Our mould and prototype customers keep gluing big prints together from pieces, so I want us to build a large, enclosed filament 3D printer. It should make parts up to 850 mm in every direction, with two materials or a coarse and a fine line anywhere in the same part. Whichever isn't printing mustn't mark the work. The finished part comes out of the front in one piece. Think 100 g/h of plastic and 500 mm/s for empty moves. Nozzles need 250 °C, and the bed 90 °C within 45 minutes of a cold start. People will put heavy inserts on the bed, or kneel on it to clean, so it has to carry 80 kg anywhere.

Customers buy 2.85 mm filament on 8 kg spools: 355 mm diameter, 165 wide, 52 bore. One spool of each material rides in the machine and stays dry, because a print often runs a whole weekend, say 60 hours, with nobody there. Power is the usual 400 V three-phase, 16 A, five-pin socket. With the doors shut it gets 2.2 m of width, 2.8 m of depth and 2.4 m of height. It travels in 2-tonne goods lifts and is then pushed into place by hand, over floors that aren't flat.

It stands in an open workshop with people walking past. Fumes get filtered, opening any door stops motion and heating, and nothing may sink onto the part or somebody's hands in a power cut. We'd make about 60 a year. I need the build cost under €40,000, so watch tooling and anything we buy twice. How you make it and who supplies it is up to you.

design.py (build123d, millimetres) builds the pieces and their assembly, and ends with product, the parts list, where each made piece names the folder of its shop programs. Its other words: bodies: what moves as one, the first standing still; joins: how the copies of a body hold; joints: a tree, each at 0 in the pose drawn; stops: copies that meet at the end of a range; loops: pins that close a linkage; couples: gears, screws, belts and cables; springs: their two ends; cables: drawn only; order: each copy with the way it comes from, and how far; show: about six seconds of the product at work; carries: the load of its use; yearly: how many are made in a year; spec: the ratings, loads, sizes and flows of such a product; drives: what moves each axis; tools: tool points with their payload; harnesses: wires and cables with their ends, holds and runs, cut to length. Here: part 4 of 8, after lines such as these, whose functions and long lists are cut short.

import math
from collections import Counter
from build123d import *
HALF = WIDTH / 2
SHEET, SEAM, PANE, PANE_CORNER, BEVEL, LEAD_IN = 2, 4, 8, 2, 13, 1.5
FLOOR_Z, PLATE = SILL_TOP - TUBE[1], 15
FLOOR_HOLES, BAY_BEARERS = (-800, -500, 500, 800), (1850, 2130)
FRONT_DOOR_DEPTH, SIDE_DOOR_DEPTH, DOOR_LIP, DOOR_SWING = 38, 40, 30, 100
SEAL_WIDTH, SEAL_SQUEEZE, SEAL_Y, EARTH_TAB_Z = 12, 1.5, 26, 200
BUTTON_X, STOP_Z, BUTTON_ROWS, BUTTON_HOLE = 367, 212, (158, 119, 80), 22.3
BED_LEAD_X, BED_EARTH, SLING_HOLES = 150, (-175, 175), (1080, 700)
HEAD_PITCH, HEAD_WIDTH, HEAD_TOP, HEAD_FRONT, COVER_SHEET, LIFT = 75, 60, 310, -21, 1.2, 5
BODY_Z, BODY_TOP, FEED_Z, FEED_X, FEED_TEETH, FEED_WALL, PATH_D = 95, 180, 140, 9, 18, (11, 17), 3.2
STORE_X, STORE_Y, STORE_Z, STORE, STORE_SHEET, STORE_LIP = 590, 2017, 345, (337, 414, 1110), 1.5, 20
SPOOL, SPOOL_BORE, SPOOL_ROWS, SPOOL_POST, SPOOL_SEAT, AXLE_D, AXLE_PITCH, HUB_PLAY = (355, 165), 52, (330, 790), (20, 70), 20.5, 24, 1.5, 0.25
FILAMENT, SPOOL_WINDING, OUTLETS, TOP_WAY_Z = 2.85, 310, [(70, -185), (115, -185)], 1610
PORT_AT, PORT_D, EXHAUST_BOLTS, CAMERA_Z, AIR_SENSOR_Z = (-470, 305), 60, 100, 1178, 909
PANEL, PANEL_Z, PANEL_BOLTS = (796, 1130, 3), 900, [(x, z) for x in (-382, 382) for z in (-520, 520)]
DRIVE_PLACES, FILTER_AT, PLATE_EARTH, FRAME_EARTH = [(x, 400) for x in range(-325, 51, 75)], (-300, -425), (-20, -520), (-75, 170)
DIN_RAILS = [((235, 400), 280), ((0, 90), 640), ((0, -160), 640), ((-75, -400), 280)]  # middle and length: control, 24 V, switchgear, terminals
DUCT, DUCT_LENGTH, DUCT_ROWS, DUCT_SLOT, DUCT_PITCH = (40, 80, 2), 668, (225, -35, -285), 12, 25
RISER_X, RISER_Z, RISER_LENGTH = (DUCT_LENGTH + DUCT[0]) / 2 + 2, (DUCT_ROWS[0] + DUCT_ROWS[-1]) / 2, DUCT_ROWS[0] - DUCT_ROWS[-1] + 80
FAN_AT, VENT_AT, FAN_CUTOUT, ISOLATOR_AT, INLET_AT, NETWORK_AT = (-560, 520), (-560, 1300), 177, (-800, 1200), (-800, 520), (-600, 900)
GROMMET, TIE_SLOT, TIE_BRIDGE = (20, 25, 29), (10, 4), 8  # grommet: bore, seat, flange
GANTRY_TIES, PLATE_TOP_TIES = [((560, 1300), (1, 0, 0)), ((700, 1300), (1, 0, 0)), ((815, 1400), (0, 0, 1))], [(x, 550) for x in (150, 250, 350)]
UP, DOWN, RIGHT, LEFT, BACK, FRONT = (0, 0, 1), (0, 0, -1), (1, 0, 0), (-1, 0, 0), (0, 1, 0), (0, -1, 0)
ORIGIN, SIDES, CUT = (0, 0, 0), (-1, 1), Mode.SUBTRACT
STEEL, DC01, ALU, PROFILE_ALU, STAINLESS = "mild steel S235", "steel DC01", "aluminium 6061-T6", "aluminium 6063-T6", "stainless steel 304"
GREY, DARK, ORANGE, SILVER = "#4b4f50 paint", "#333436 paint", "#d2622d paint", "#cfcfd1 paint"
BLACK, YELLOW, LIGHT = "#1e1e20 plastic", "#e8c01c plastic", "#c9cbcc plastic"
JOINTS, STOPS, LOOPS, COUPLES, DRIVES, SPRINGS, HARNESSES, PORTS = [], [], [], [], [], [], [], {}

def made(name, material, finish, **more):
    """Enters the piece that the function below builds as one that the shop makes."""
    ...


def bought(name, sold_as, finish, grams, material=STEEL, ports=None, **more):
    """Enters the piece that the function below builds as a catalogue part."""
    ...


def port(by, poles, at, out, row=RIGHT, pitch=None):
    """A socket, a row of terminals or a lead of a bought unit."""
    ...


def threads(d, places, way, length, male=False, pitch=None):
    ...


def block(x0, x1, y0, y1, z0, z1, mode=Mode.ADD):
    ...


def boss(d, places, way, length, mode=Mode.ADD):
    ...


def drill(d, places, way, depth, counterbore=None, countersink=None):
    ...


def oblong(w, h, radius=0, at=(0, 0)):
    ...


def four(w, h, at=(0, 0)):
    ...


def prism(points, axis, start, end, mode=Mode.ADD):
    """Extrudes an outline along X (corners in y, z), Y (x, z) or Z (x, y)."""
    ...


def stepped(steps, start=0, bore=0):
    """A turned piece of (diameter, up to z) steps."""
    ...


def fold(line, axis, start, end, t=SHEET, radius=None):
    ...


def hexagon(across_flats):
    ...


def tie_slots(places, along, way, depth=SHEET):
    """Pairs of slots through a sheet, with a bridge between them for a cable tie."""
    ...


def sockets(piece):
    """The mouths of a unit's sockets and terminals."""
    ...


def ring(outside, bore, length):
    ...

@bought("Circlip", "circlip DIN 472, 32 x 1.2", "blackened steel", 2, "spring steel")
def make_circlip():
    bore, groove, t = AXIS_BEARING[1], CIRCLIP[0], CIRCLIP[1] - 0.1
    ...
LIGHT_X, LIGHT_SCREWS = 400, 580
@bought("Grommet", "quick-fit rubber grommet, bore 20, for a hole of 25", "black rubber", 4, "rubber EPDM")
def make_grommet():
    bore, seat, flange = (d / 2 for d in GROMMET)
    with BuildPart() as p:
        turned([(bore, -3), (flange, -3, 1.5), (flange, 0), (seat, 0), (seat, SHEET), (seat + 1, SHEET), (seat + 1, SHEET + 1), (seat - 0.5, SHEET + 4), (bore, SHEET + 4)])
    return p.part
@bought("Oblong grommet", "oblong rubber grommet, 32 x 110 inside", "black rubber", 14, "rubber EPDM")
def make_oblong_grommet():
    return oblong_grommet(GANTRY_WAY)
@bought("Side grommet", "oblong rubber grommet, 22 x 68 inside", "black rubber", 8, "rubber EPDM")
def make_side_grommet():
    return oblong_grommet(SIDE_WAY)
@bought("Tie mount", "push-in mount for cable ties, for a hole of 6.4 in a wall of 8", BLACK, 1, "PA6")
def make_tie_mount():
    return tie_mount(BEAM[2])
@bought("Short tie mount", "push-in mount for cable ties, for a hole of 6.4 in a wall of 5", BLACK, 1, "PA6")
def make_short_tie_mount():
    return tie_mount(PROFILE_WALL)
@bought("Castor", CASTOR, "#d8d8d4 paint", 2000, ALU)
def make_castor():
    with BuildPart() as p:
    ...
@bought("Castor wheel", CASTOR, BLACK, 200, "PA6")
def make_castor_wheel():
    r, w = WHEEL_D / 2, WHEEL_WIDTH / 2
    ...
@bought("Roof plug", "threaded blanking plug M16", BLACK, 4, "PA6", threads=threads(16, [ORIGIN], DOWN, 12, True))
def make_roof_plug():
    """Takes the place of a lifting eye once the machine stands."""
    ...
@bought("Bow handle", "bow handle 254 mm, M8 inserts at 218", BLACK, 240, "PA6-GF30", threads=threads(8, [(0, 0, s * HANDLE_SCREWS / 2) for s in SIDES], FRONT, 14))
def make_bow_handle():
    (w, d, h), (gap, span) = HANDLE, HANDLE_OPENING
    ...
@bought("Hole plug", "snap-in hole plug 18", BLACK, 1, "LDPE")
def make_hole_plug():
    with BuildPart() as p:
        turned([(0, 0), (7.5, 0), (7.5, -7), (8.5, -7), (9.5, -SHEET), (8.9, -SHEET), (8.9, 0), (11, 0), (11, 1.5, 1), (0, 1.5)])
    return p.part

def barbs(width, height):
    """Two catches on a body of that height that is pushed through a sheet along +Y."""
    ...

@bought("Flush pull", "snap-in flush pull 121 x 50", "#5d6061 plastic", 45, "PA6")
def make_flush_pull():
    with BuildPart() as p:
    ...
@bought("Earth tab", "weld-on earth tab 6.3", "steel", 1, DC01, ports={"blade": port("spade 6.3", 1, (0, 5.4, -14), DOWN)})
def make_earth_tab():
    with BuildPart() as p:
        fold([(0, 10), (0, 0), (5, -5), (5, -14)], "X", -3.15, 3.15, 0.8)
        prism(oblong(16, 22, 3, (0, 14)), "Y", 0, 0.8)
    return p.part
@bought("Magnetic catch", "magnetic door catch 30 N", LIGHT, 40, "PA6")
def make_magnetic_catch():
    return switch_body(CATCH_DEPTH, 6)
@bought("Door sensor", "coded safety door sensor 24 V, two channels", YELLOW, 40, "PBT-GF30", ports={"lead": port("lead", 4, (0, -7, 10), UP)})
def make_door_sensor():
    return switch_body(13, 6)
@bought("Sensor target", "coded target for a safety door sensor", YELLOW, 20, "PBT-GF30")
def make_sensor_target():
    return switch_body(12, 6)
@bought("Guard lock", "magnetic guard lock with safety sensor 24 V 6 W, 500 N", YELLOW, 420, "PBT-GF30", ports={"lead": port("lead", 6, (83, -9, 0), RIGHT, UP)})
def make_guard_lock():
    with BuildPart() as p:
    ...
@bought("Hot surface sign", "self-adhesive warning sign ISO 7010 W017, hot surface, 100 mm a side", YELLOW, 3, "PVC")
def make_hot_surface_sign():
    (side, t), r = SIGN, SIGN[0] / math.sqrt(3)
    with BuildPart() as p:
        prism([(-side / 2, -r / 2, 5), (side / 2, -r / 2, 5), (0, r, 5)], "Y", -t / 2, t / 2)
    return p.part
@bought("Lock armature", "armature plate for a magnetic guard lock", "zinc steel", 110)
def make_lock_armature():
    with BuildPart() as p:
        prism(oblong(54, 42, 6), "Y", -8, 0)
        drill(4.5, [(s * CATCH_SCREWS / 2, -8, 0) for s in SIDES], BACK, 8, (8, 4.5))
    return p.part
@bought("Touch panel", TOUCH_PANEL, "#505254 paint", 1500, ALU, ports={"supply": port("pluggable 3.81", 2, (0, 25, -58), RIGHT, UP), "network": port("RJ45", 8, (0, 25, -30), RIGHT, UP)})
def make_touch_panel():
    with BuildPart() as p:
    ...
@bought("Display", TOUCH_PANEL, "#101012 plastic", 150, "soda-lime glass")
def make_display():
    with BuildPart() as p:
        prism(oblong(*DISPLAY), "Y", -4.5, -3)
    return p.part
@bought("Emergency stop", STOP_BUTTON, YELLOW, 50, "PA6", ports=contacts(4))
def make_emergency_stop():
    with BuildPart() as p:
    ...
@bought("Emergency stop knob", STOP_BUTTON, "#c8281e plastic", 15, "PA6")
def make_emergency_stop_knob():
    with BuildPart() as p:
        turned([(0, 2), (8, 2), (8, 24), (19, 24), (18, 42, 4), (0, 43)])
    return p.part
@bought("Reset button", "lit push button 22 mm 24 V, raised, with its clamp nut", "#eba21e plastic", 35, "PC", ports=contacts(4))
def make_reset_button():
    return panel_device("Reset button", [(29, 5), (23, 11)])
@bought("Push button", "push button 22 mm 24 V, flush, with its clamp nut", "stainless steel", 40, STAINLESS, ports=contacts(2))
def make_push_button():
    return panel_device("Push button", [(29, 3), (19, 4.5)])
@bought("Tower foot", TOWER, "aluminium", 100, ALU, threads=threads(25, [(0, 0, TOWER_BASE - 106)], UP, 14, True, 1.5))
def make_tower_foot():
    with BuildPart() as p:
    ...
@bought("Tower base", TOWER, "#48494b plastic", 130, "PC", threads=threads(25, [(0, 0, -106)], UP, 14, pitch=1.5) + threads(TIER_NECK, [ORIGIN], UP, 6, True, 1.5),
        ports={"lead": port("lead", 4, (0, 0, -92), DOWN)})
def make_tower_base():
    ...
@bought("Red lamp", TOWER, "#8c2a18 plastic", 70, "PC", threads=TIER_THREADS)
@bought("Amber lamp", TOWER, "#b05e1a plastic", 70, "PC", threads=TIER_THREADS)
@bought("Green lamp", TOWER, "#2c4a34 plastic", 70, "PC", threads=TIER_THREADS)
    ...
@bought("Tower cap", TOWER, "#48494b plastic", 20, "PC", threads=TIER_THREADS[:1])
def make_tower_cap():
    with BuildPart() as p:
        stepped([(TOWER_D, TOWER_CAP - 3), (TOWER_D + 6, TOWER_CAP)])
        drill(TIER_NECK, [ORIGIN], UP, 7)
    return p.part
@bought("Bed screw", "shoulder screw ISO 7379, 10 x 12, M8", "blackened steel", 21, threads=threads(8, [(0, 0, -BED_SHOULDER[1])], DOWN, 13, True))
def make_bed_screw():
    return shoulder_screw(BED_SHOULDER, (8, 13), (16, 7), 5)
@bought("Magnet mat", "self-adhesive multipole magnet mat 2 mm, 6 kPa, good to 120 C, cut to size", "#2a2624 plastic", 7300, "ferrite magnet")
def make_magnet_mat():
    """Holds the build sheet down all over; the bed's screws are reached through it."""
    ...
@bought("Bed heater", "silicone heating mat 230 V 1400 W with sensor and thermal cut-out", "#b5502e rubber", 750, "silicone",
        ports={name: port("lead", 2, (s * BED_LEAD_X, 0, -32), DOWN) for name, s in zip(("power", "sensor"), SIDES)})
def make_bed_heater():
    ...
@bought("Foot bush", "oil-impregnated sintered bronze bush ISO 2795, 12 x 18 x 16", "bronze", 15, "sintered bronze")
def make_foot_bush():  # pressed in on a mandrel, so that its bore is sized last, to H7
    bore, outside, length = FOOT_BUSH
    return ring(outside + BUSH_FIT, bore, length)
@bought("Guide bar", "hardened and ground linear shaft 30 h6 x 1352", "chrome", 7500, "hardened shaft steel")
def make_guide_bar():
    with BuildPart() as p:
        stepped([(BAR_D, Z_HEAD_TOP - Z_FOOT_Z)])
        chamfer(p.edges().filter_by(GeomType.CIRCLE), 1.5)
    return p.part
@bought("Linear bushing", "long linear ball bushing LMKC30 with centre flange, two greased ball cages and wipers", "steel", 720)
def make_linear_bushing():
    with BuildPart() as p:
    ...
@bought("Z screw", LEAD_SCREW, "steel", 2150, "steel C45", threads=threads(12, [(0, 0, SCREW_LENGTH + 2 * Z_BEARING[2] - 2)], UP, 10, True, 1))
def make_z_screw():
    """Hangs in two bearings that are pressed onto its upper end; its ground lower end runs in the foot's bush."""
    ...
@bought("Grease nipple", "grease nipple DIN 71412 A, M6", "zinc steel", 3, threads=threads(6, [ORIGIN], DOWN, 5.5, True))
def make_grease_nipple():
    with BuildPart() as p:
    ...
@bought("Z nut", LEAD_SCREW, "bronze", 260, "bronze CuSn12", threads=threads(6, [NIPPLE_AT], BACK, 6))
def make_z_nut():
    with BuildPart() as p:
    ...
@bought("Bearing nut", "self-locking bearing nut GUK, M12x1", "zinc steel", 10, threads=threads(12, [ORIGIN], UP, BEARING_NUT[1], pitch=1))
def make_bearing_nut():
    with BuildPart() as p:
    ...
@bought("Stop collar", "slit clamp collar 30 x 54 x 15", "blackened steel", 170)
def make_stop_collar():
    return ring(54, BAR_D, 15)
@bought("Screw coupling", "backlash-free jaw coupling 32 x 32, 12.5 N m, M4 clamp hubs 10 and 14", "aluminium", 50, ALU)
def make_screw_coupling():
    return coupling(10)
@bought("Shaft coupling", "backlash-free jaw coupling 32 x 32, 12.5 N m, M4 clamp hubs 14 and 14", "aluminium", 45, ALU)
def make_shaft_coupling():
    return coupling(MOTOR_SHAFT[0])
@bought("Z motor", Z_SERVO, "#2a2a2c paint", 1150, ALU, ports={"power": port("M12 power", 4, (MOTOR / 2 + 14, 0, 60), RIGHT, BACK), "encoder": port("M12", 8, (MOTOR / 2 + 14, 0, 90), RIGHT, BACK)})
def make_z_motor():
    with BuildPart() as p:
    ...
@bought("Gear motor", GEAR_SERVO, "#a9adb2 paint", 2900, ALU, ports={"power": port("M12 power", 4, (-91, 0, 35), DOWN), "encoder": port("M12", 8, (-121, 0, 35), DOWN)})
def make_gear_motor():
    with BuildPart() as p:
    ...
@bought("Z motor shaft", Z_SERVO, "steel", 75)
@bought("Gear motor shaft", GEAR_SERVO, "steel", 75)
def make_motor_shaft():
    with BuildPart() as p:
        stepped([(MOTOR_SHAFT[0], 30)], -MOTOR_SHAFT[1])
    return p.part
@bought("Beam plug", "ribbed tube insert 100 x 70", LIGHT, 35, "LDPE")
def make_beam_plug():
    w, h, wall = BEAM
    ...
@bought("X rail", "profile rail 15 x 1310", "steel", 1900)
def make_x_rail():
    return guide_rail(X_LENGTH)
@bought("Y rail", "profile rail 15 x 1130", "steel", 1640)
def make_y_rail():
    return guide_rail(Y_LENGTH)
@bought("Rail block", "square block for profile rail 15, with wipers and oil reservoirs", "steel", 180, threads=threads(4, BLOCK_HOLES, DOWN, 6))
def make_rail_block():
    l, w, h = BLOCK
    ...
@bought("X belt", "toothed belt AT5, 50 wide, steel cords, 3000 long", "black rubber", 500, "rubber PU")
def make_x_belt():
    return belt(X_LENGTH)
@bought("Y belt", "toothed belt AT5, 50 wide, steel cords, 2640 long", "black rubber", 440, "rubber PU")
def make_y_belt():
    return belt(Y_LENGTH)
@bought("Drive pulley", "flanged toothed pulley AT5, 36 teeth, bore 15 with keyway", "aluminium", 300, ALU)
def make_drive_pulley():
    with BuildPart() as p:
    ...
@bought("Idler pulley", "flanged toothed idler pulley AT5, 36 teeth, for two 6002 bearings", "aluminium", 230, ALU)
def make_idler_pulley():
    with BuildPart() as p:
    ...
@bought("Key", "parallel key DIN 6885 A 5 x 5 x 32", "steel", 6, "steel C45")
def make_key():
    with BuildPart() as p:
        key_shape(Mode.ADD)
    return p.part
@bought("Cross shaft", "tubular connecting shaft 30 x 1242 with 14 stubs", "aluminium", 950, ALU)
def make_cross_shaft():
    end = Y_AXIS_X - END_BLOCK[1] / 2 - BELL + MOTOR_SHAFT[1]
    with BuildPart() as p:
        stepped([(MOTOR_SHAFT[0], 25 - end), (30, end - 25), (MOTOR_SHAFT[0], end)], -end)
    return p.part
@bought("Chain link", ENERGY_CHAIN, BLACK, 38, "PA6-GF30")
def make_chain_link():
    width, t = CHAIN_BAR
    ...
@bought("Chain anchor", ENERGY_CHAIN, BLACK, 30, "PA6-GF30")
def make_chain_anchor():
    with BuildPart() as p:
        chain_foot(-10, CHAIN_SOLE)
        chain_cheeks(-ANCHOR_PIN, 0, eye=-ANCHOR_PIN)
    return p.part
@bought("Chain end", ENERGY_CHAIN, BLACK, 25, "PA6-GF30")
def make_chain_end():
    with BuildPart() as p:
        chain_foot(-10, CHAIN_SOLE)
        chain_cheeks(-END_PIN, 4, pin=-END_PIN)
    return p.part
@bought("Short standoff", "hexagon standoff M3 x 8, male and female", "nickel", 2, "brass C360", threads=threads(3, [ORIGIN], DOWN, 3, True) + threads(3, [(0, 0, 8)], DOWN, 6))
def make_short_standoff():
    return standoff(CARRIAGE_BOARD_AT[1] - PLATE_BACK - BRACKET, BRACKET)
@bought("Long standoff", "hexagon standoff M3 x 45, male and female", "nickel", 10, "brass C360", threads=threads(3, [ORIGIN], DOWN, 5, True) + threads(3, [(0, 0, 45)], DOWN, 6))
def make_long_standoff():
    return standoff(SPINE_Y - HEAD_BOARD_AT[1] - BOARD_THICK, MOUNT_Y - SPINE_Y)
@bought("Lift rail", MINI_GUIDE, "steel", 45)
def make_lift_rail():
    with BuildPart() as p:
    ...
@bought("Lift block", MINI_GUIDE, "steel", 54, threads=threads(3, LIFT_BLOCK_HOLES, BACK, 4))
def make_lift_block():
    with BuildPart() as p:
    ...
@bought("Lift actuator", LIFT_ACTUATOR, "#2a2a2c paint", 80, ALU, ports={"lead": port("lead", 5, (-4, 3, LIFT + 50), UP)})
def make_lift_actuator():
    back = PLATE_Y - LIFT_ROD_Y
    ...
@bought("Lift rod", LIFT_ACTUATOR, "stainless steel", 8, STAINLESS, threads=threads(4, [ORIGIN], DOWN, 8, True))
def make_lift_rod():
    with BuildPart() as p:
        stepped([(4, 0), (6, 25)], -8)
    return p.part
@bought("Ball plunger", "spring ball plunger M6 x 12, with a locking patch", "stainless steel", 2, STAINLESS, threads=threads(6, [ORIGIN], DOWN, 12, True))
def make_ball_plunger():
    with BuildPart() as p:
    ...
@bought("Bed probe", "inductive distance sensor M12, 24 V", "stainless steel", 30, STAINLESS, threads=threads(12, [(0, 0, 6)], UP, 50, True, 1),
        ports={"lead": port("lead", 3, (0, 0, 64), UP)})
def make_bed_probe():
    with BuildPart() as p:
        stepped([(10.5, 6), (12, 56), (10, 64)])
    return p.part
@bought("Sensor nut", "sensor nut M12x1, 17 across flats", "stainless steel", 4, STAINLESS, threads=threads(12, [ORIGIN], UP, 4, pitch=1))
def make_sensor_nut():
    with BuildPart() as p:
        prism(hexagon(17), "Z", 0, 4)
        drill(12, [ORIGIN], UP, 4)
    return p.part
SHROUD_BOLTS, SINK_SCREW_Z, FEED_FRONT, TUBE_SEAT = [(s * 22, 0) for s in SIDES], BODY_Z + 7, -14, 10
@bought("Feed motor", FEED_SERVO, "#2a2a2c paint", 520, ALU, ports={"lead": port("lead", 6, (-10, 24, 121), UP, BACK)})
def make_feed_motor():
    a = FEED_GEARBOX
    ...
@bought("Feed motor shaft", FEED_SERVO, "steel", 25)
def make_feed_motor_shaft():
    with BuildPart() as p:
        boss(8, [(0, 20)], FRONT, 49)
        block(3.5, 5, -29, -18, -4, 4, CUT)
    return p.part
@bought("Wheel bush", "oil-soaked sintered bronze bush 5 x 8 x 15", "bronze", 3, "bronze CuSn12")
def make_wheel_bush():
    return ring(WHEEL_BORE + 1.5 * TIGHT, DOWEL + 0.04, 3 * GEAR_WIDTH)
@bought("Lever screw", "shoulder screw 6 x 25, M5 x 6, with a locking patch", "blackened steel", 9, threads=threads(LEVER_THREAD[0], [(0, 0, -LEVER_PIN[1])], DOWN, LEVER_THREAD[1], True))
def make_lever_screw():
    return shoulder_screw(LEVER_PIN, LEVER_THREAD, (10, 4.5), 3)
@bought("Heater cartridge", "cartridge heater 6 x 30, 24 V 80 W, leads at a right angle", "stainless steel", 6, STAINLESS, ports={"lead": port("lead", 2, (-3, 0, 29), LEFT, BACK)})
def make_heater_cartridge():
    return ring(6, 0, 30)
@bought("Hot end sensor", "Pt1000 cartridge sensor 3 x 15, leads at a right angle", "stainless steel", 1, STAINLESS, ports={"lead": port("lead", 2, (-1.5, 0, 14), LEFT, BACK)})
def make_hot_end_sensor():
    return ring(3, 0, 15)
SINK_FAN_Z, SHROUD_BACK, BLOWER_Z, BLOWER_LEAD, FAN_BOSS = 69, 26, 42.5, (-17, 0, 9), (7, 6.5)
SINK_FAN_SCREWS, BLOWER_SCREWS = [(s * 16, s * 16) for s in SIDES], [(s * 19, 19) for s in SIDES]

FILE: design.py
@bought("Heat sink fan", "axial fan 40 x 10, 24 V 2 W, with speed signal", BLACK, 16, "PBT-GF30", ports={"lead": port("lead", 3, (-20, 5, 6), LEFT, BACK)})
def make_heat_sink_fan():
    with BuildPart() as p:
        prism(oblong(40, 40, 3), "Y", 0, 10)
        drill(37, [ORIGIN], BACK, 10)
        boss(20, [(0, 1)], BACK, 9)
        block(-19, 19, 8, 10, -1.5, 1.5)
        block(-1.5, 1.5, 8, 10, -19, 19)
        drill(3.4, [(x, 0, z) for x, z in four(32, 32)], BACK, 10)
    return p.part


@bought("Part blower", "radial fan 45 x 10, 24 V 3 W", BLACK, 18, "PBT-GF30", ports={"lead": port("lead", 2, BLOWER_LEAD, BACK)})
def make_part_blower():
    with BuildPart() as p:
        prism(oblong(45, 45, 4), "Y", -10, 0)
        drill(32, [(0, -10)], BACK, 8.5)
        block(-15, 15, -8.5, -1.5, -22.5, 0, CUT)
        boss(20, [ORIGIN], FRONT, 9)
        with Locations(Plane.XZ.offset(11.5)), PolarLocations(17, 12):  # the intake's cap stands on ribs
            Box(2, 2, 3)
        boss(36, [(0, -13)], FRONT, 2)
        drill(22, [(0, -15)], BACK, 0.5)
        drill(3.2, [(x, 0, z) for x, z in BLOWER_SCREWS], FRONT, 10)
    return p.part


@bought("Guide tube", "PTFE tube 6 x 4, 133 long", "white plastic", 5, "PTFE")
def make_guide_tube():
    return ring(6, 4, HEAD_TOP - 7 - BODY_TOP + TUBE_SEAT)


@bought("Tube fitting", "push-in fitting 6, M10x1", "nickel", 12, "brass C360", threads=threads(10, [ORIGIN], DOWN, 7, True, 1), ports={"tube": port("fitting", 1, (0, 0, 18), UP)})
def make_tube_fitting():
    with BuildPart() as p:
        stepped([(10, 0), (11, 18)], -7)
        prism(hexagon(13), "Z", 0, 12)
        drill(4, [(0, 0, 18)], DOWN, 25, (6, 15))
    return p.part


# ======== Filament store behind the rear door on the right

@made("Store shell", DC01, SILVER)
def make_store_shell():
    d, w, t = STORE[0], STORE[1] / 2, STORE_SHEET
    with BuildPart() as p:
        fold([(d, w - STORE_LIP), (d, w), (0, w), (0, -w), (d, -w), (d, STORE_LIP - w)], "Z", t, STORE[2] - t, t)
    return p.part


def store_end():  # the seam weld also shuts the bend reliefs at the front corners
    d, w, t = STORE[0], STORE[1] / 2, STORE_SHEET
    block(0, d - 2 * t - 2, -w, w, 0, t)
    fold([(0, 0), (d, 0), (d, STORE_LIP)], "Y", STORE_LIP - w, w - STORE_LIP, t)


@made("Store floor", DC01, SILVER)
def make_store_floor():
    with BuildPart() as p:
        store_end()
    return p.part


@made("Store top", DC01, SILVER)
def make_store_top():
    with BuildPart() as p:
        store_end()
        drill(12.5, [(x, -y) for x, y in OUTLETS], UP, STORE_SHEET)
    return p.part


@made("Store stand", DC01, SILVER)
def make_store_stand():
    (a, b), h = (y - STORE_Y for y in BAY_BEARERS), STORE_Z - FLOOR_Z - 2 * SHEET
    with BuildPart() as p:
        fold([(a - 15, 0), (a + 20, 0), (a + 20, h), (b - 20, h), (b - 20, 0), (b + 15, 0)], "X", FLOOR_HOLES[2] - 20 - STORE_X, FLOOR_HOLES[3] + 35 - STORE_X)
        drill(7, [(x - STORE_X, y) for x in FLOOR_HOLES[2:] for y in (a, b)], UP, SHEET)
    return p.part


@bought("Store gasket", "magnetic door gasket with bellows, 20 N a metre, corners welded to size", "black rubber", 380, "TPE")
def make_store_gasket():
    """Draws itself onto the door's steel liner, so that it loads no catch."""
    t = HALF - SIDE_DOOR_DEPTH - STORE_X - STORE[0] + SEAL_SQUEEZE
    with BuildPart() as p:
        for width, start, end in ((16, 0, 1.5), (4, 1.5, t - 3.5), (10, t - 3.5, t)):
            for s, mode in ((1, Mode.ADD), (-1, CUT)):
                prism(oblong(STORE[1] - STORE_LIP - 4 + s * width, STORE[2] - STORE_LIP - 4 + s * width, 3), "X", start, end, mode)
    return p.part


@made("Spool post", STEEL, SILVER, threads=threads(16, [(0, 0, z) for z in SPOOL_ROWS], RIGHT, SPOOL_POST[0], pitch=AXLE_PITCH))
def make_spool_post():
    with BuildPart() as p:
        block(0, SPOOL_POST[0], -SPOOL_POST[1] / 2, SPOOL_POST[1] / 2, STORE_SHEET, STORE[2] - STORE_SHEET)
        drill(16, [(0, 0, z) for z in SPOOL_ROWS], RIGHT, SPOOL_POST[0])
    return p.part


HUB_TOP = SPOOL_SEAT + SPOOL[1]
HUB_STEPS, TOMMY_HOLE = [(60, SPOOL_SEAT), (SPOOL_BORE - 0.2, HUB_TOP)], (8, HUB_TOP + 24)
AXLE_STEPS, AXLE_FOOT = [(16, -2.5), (14, 0), (AXLE_D, HUB_TOP + 35)], 1 - SPOOL_POST[0]


@made("Spool axle", "stainless steel 303", "stainless steel", threads=threads(16, [(0, 0, AXLE_FOOT)], UP, AXLE_STEPS[0][1] - AXLE_FOOT, True, AXLE_PITCH))
def make_spool_axle():
    """Bright bar, drawn tight with a tommy bar."""
    with BuildPart() as p:
        stepped(AXLE_STEPS, AXLE_FOOT)
        ends = p.edges().filter_by(GeomType.CIRCLE).sort_by(Axis.Z)
        chamfer([ends[0], ends[-1]], LEAD_IN)
        drill(TOMMY_HOLE[0], [(AXLE_D / 2, 0, TOMMY_HOLE[1])], LEFT, AXLE_D)
    return p.part


@made("Spool hub", "acetal (POM)", "white plastic")
def make_spool_hub():
    """Turns with the spool on the thin axle, so that 1.5 N unwind it: the bends of the feed tube multiply that pull by ten."""
    with BuildPart() as p:
        stepped(HUB_STEPS, HUB_PLAY, AXLE_D + HUB_PLAY)
        chamfer(p.edges().filter_by(GeomType.CIRCLE).group_by(Axis.Z)[-1].sort_by(SortBy.RADIUS)[-1], LEAD_IN)
    return p.part

@bought("Spool collar", "quick-release clamp collar 24 x 70 x 15", BLACK, 70, "PA6-GF30")
def make_spool_collar():
    return ring(70, AXLE_D, 15)


@bought("Spool", "spool of 2.85 mm filament, 8 kg", "#303236 plastic", 8900, "PLA", prop=True)
def make_spool():
    d, w = SPOOL
    with BuildPart() as p:
        stepped([(d, 6), (SPOOL_WINDING, w - 6), (d, w)], bore=SPOOL_BORE)
    return p.part


@bought("Drying cartridge", "silica gel drying cartridge 500 g", "aluminium", 650, ALU)
def make_drying_cartridge():
    with BuildPart() as p:
        prism(oblong(200, 100, 10), "Z", 0, 45)
    return p.part


@bought("Run-out sensor", "filament run-out sensor 24 V, M12 stem, push-in 6", BLACK, 45, "PA6", threads=threads(12, [ORIGIN], DOWN, 10, True, 1),
        ports={"lead": port("lead", 3, (0, 30, 25), BACK), "tube": port("fitting", 1, (0, 0, 56), UP)})
def make_run_out_sensor():
    with BuildPart() as p:
        stepped([(12, 0), (12, 56)], -10)
        prism(oblong(30, 44, 3, (0, 8)), "Z", 0, 40)
        drill(4, [(0, 0, 56)], DOWN, 66, (6, 15))
    return p.part


# ======== Chamber fittings and electrics: most units have their back on y = 0

@bought("Chamber light", "LED light bar 600 mm, 24 V 12 W", "white plastic", 300, "PC", ports={"lead": port("lead", 2, (LIGHT_SCREWS / 2 - 10, 8, -6.5), RIGHT, BACK)})
def make_chamber_light():
    with BuildPart() as p:
        prism([(-14, 0), (-14, -10, 3), (14, -10, 3), (14, 0)], "X", 10 - LIGHT_SCREWS / 2, LIGHT_SCREWS / 2 - 10)
        prism(oblong(LIGHT_SCREWS + 20, 28, 5), "Z", -3, 0)
        drill(4.5, [(s * LIGHT_SCREWS / 2, 0) for s in SIDES], DOWN, 3)
    return p.part


@bought("Camera", "chamber camera 5 V 1 W", BLACK, 90, "ABS", threads=threads(4, [(s * 18, 0, 0) for s in SIDES], FRONT, 8), ports={"lead": port("lead", 4, (0, 8, 0), BACK)})
def make_camera():
    with BuildPart() as p:
        prism(oblong(52, 52, 4), "Y", -24, 0)
        boss(18, [(0, -24)], FRONT, 10)
        boss(10, [ORIGIN], BACK, 8)
        drill(4, [(s * 18, 0) for s in SIDES], FRONT, 8)
    return p.part


@bought("Air sensor", "chamber temperature sensor Pt100, M12", "stainless steel", 30, STAINLESS, threads=threads(12, [ORIGIN], DOWN, 14, True, 1),
        ports={"lead": port("lead", 2, (0, 0, -14), DOWN)})
def make_air_sensor():
    with BuildPart() as p:
        stepped([(12, 0), (22, 8), (6, 40)], -14)
    return p.part


EXHAUST_HOLES = [(s * EXHAUST_BOLTS / 2, 0, z) for s in SIDES for z in (0, 200)]


@bought("Exhaust filter", "fume filter unit with fan 24 V 20 W", "#8c8f92 paint", 3200, DC01, threads=threads(6, EXHAUST_HOLES, BACK, 12), ports={"lead": port("lead", 2, (0, 15, 250), UP)})
def make_exhaust_filter():
    with BuildPart() as p:
        prism(oblong(124, 300, 4, (0, 100)), "Y", 0, 180)
        boss(PORT_D, [ORIGIN], FRONT, 14)
        drill(PORT_D - 6, [(0, -14)], BACK, 110)
        drill(80, [(0, 90, 250)], DOWN, 250)
        drill(6, EXHAUST_HOLES, BACK, 12)
    return p.part


DRIVE_SCREWS, FILTER_SCREWS = [(0, s * 88) for s in SIDES], [(0, s * 78) for s in SIDES]
UNIT_SCREWS = [(x + u, z + v) for places, screws in ((DRIVE_PLACES, DRIVE_SCREWS), ([FILTER_AT], FILTER_SCREWS)) for x, z in places for u, v in screws]


def fixings(length):
    """Where the screws of a rail stand."""
    return [k * (length / 2 - 40) for k in ((-1, 0, 1) if length > 600 else SIDES)]


def duct_fixings(length):
    return [s * round(0.3 * length) for s in SIDES]


DIN_SCREWS = [(x + u, z) for (x, z), length in DIN_RAILS for u in fixings(length)]
DUCT_SCREWS = [(x, z) for z in DUCT_ROWS for x in duct_fixings(DUCT_LENGTH)] + [(s * RISER_X, RISER_Z + v) for s in SIDES for v in duct_fixings(RISER_LENGTH)]
PLATE_WAYS, PLATE_TIE_Z = [(0, z - PANEL_Z) for z in (CAMERA_Z, AIR_SENSOR_Z)], -535


@made("Mounting plate", "galvanised steel DX51D", "zinc steel")
def make_mounting_plate():
    with BuildPart() as p:
        prism(oblong(PANEL[0], PANEL[1], 5), "Y", 0, PANEL[2])
        drill(7, [(x, 0, z) for x, z in PANEL_BOLTS], BACK, PANEL[2])
        drill(5, [(x, 0, z) for x, z in [*UNIT_SCREWS, *DIN_SCREWS, *DUCT_SCREWS, PLATE_EARTH]], BACK, PANEL[2])
        drill(GROMMET[1], [(x, 0, z) for x, z in PLATE_WAYS], BACK, PANEL[2])
        tie_slots([(s * BED_LEAD_X, 0, PLATE_TIE_Z) for s in SIDES], UP, BACK, PANEL[2])
        tie_slots([(x, 0, z) for x, z in PLATE_TOP_TIES], RIGHT, BACK, PANEL[2])
    return p.part


def screwed_unit(piece, w, h, depth, screws):
    with BuildPart() as p:
        prism(oblong(w, h + 32, 3), "Y", 0, 3)
        prism(oblong(w, h, 2), "Y", 0, depth)
        drill(5.5, [(x, 0, z) for x, z in screws], BACK, 3)
        sockets(piece)
    return p.part


def through_ports(poles, pitch, h):
    """Line terminals on top of a unit that is h high, and load terminals under it."""
    return {"line": port("ferrule", poles, (0, 26, h / 2), UP, pitch=pitch), "load": port("ferrule", poles, (0, 26, -h / 2), DOWN, pitch=pitch)}


def plug(poles, x, y, z, pitch=3.81):
    """A plug-in terminal block on top of a unit or under it."""
    return port(f"pluggable {pitch}", poles, (x, y, z), UP if z > 0 else DOWN, BACK)


@bought("Servo drive", "servo drive 230 V 400 W with safe torque off, twin-entry supply plugs", "#3a3d42 plastic", 1000, "PC-ABS V0",
        ports={"mains": plug(3, 0, 24, -80, 5.08), "enable": plug(4, 0, 52, -80), "motor": plug(4, -12, 32, 80, 5.08), "encoder": port("D-sub", 9, (12, 32, 80), UP, BACK),
               "bus in": port("RJ45", 8, (0, 150, 50), BACK), "bus out": port("RJ45", 8, (0, 150, 20), BACK)})
def make_servo_drive():
    return screwed_unit("Servo drive", 50, 160, 150, DRIVE_SCREWS)


@bought("Mains filter", "three-phase mains filter with neutral, 400 V 16 A", "zinc steel", 1100, DC01,
        ports={"line": port("ferrule", 5, (0, 40, -70), DOWN, pitch=9), "load": port("ferrule", 5, (0, 26, 70), UP, pitch=9)})
def make_mains_filter():
    return screwed_unit("Mains filter", 70, 140, 80, FILTER_SCREWS)


def din_rail(length):
    half = [(0, 13.5), (6.5, 13.5), (6.5, 17.5), (7.5, 17.5), (7.5, 12.5), (1, 12.5)]
    with BuildPart() as p:
        prism(half + [(y, -z) for y, z in half[::-1]], "X", -length / 2, length / 2)
        drill(5.5, [(x, 0) for x in fixings(length)], BACK, 1)
    return p.part


@bought("DIN rail", "top-hat rail 35 x 7.5, 640 long", "zinc steel", 210, DC01)
def make_din_rail():
    return din_rail(DIN_RAILS[1][1])


@bought("Short DIN rail", "top-hat rail 35 x 7.5, 280 long", "zinc steel", 90, DC01)
def make_short_din_rail():
    return din_rail(DIN_RAILS[0][1])


def duct(length, mouths=()):
    """A slotted duct along X; its fingers are broken out on the +Z side where other ducts meet it."""
    w, h, wall = DUCT
    half = [(0, w / 2), (h - 3, w / 2), (h - 3, w / 2 + 0.6), (h, w / 2), (h, w / 2 - wall), (wall, w / 2 - wall)]
    with BuildPart() as p:
        prism(half + [(y, -z) for y, z in half[::-1]], "X", -length / 2, length / 2)
        with Locations((0, h / 2 + 10)), GridLocations(DUCT_PITCH, 0, round(length / DUCT_PITCH), 1):
            Box(DUCT_SLOT, h, 2 * w, mode=CUT)
        for x in mouths:
            block(x - 27, x + 27, wall, h, 0, w, CUT)
        drill(5.5, [(x, 0) for x in duct_fixings(length)], BACK, wall)
    return p.part


def duct_lid(length):
    w, h, _ = DUCT
    half = [(h + 1.5, w / 2 + 1.8), (h - 6, w / 2 + 1.8), (h - 6, w / 2 + 0.7), (h - 3, w / 2 + 0.1), (h - 3, w / 2 + 0.7), (h, w / 2 + 0.7)]
    with BuildPart() as p:
        prism(half + [(y, -z) for y, z in half[::-1]], "X", -length / 2, length / 2)
    return p.part


@bought("Wiring duct", "slotted wiring duct 40 x 80, 668 long", "#8a8d90 plastic", 250, "PVC")
def make_wiring_duct():
    return duct(DUCT_LENGTH)


@bought("Upright duct", "slotted wiring duct 40 x 80, 590 long", "#8a8d90 plastic", 200, "PVC")
def make_upright_duct():
    return duct(RISER_LENGTH, [k * (DUCT_ROWS[0] - RISER_Z) for k in (-1, 0, 1)])


@bought("Duct lid", "snap-on lid for a wiring duct 40, 668 long", "#8a8d90 plastic", 75, "PVC")
def make_duct_lid():
    return duct_lid(DUCT_LENGTH)


@bought("Upright duct lid", "snap-on lid for a wiring duct 40, 590 long", "#8a8d90 plastic", 65, "PVC")
def make_upright_duct_lid():
    return duct_lid(RISER_LENGTH)


def rail_unit(piece, w, h, depth):
    """A housing that clips over a 35 mm top-hat rail."""
    with BuildPart() as p:
        block(-w / 2, w / 2, 3, depth - 15, -h / 2, h / 2)
        block(-w / 2, w / 2, 3, depth, 16 - h / 2, h / 2 - 16)
        prism([(3, 17.6), (6.5, 16.9), (6.5, 17.55), (7.5, 17.55), (7.5, -17.55), (6.5, -17.55), (6.5, -16.9), (3, -17.6)], "X", -w, w, CUT)
        sockets(piece)
        for by, poles, (x, _, z), _, _, pitch in PORTS[piece].values():
            if by == "ferrule":  # the terminals' screws
                drill(0.5 * min(pitch, 12), [(x + (k - (poles - 1) / 2) * pitch, depth - 15, z - math.copysign(8, z)) for k in range(poles)], FRONT, 3)
    return p.part


@bought("CNC control", "rail CNC control 24 V 40 W, with a side bus for its modules", "#8c8f92 paint", 900, "PC-ABS V0",
        ports={"supply": plug(2, 25, 50, -55), "camera": port("USB-A", 4, (-25, 66, -55), DOWN, BACK), "console": port("RJ45", 8, (-20, 105, 55), UP), "network": port("RJ45", 8, (10, 105, 55), UP),
               "drive bus": port("RJ45", 8, (-20, 140, 22), BACK), "heater bus": port("RJ45", 8, (20, 140, -22), BACK)})
def make_cnc_control():
    return rail_unit("CNC control", 100, 110, 140)


@bought("IO station", "input and output module 24 V 6 W on the control's side bus", LIGHT, 400, "PC-ABS V0",
        ports={"supply": plug(2, 0, 50, -55), "tower": plug(4, -30, 30, 55), "outputs": plug(10, -5, 95, 55), "inputs": plug(10, 25, 95, 55)})
def make_io_station():
    return rail_unit("IO station", 100, 110, 140)


@bought("Safety relay", "two-channel safety controller 24 V 4 W on the control's side bus", YELLOW, 400, "PC-ABS V0",
        ports={"circuits": plug(9, -10, 50, -55), "console": plug(8, -24, 95, 55), "left doors": plug(16, 0, 85, 55), "right doors": plug(18, 24, 85, 55)})
def make_safety_relay():
    return rail_unit("Safety relay", 70, 110, 140)


@bought("Power supply", "rail power supply 230 V to 24 V 20 A", "#8c8f92 paint", 1300, "PC-ABS V0",
        ports={"mains": port("ferrule", 3, (0, 26, -62), DOWN, pitch=8), "output": port("ferrule", 2, (0, 50, 62), UP, pitch=8)})
def make_power_supply():
    return rail_unit("Power supply", 82, 124, 134)


@bought("Fuse module", "electronic fuse 24 V, eight channels set to 2 to 8 A, with 0 V terminals and a two-channel safe shut-off for the heads", "#3a3d42 plastic", 200, "PC-ABS V0",
        ports={"supply": port("ferrule", 2, (-25, 50, 50), UP, pitch=8), "control": plug(12, 0, 50, 50), "head 1": plug(2, 0, 84, 50, 5.08), "head 2": plug(2, 25, 66, 50, 5.08)})
def make_fuse_module():
    return rail_unit("Fuse module", 75, 100, 110)


@bought("Heater station", "field bus heater controller 24 V 4 W, eight temperature inputs, with a CAN port for the heads", LIGHT, 350, "PC-ABS V0",
        ports={"supply": plug(2, -25, 50, 50), "can": plug(3, 25, 66, 50), "air": plug(2, -25, 66, -50), "relays": plug(4, 0, 50, -50), "bed": plug(6, 25, 66, -50), "bus in": port("RJ45", 8, (20, 110, 18), BACK)})
def make_heater_station():
    return rail_unit("Heater station", 75, 100, 110)


@bought("Circuit breaker", "three-pole circuit breaker 400 V 10 A, twin terminals", LIGHT, 360, "PC-ABS V0", ports=through_ports(3, 18, 85))
def make_circuit_breaker():
    return rail_unit("Circuit breaker", 54, 85, 76)


@bought("Control breaker", "single-pole circuit breaker 230 V 6 A", LIGHT, 120, "PC-ABS V0", ports=through_ports(1, 18, 85))
def make_control_breaker():
    return rail_unit("Control breaker", 18, 85, 76)


@bought("Contactor", "contactor 400 V 18 A, coil 24 V, with a mirror contact and twin terminals", "#5d6061 plastic", 380, "PC-ABS V0",
        ports={**through_ports(3, 13, 78), "coil": port("ferrule", 4, (0, 52, 39), UP, pitch=9)})
def make_contactor():
    return rail_unit("Contactor", 45, 78, 98)


@bought("Solid-state relay", "solid-state relay 230 V 20 A with heat sink, twin-entry control plug", BLACK, 260, "PC-ABS V0", ports={**through_ports(1, 12, 100), "control": plug(2, 0, 52, 50)})
def make_solid_state_relay():
    return rail_unit("Solid-state relay", 23, 100, 116)


@bought("Terminal row", "row of 20 terminals 4 mm2, with bridges for L1, L2, L3, N and PE", "#8a8d90 plastic", 220, "PA6 V0",
        ports={**{name: port("ferrule", poles, (x, 24, 30), UP, pitch=6) for name, poles, x in (("feed", 5, -50), ("line", 4, 0), ("returns", 4, 25), ("relays", 3, -25))},
               "bed": port("ferrule", 7, (-25, 24, -30), DOWN, pitch=6), "earth": port("ferrule", 2, (50, 24, -30), DOWN, pitch=6)})
def make_terminal_row():
    return rail_unit("Terminal row", 135, 60, 52)


@bought("Filter fan", "snap-in filter fan 204 mm, 24 V 12 W", "#5d6061 plastic", 800, "ABS V0", ports={"lead": port("lead", 2, (75, 90, 75), BACK)})
def make_filter_fan():
    return louvre(90)


@bought("Outlet filter", "snap-in outlet filter 204 mm", "#5d6061 plastic", 250, "ABS V0")
def make_outlet_filter():
    return louvre(24)


def louvre(depth):
    with BuildPart() as p:
        prism(oblong(204, 204, 6), "Y", -7, 0)
        prism(oblong(FAN_CUTOUT - 0.2, FAN_CUTOUT - 0.2, 2), "Y", 0, depth)
        barbs(40, FAN_CUTOUT)
        drill(160, [ORIGIN], BACK, depth)
        with Locations(Plane.XZ.offset(3.5)), GridLocations(0, 16, 1, 10):
            Box(164, 9, 7, mode=CUT)
    return p.part


ISOLATOR = "lockable four-pole main switch 400 V 25 A with earth terminal, 22 mm mounting, with its clamp nut"


@bought("Main switch", ISOLATOR, YELLOW, 50, "PA6 V0")
def make_main_switch():
    with BuildPart() as p:
        stepped([(BUTTON_HOLE, 0)], -24)
        prism(oblong(66, 66, 5), "Z", 0, 8)
        drill(10.1, [(0, 0, 8)], DOWN, 20.2)
    return p.part


@bought("Main switch block", ISOLATOR, "#3a3d42 plastic", 150, "PA6 V0", ports={"line": port("ferrule", 5, (0, 36, -45), BACK, pitch=12), "load": port("ferrule", 5, (0, -36, -45), FRONT, pitch=12)})
def make_main_switch_block():
    with BuildPart() as p:
        prism(oblong(66, 72, 3), "Z", -62, -SHEET)
        drill(BUTTON_HOLE, [ORIGIN], DOWN, 24)
        sockets("Main switch block")
    return p.part


@bought("Main switch knob", ISOLATOR, "#c8281e plastic", 25, "PA6 V0")
def make_main_switch_knob():
    with BuildPart() as p:
        stepped([(9.8, 8.2), (50, 16)], -12)
        prism(oblong(14, 56, 5), "Z", 16, 36)
    return p.part


@bought("Network socket", "RJ45 panel socket 22 mm, with its clamp nut", BLACK, 25, "PA6", ports={"inside": port("RJ45", 8, (0, 0, -36), DOWN)})
def make_network_socket():
    with BuildPart() as p:
        stepped([(BUTTON_HOLE, 0), (29, 6)], -36)
        block(-6, 6, -4, 4, -10, 6, CUT)
        sockets("Network socket")
    return p.part


@bought("Power inlet", "IEC 60309 panel inlet 400 V 16 A, five pins", "#c8281e plastic", 170, "PA6 V0", ports={"terminals": port("ferrule", 5, (0, 0, -30), DOWN, pitch=9)})
def make_power_inlet():
    with BuildPart() as p:
        stepped([(54, 0), (62, 42)], -30)
        prism(oblong(75, 75, 6), "Z", 0, 6)
        drill(56.5, [(0, 0, 42)], DOWN, 36)
        with Locations((0, 0, 20)), PolarLocations(13.25, 5, -90):
            Cylinder(2.5, 30)
        drill(4.5, four(60, 60), UP, 6)
        sockets("Power inlet")
    return p.part


# ======== Assembly: each unit places its copies, and notes their bodies, joins and order

def facing(at, way, x_dir=None):
    """A place with the piece's Z along way."""
    return Location(Plane(at, x_dir=x_dir or (BACK if way[0] else RIGHT), z_dir=way))


def swung(at, angle):
    return Pos(*at) * Rot(0, 0, angle)
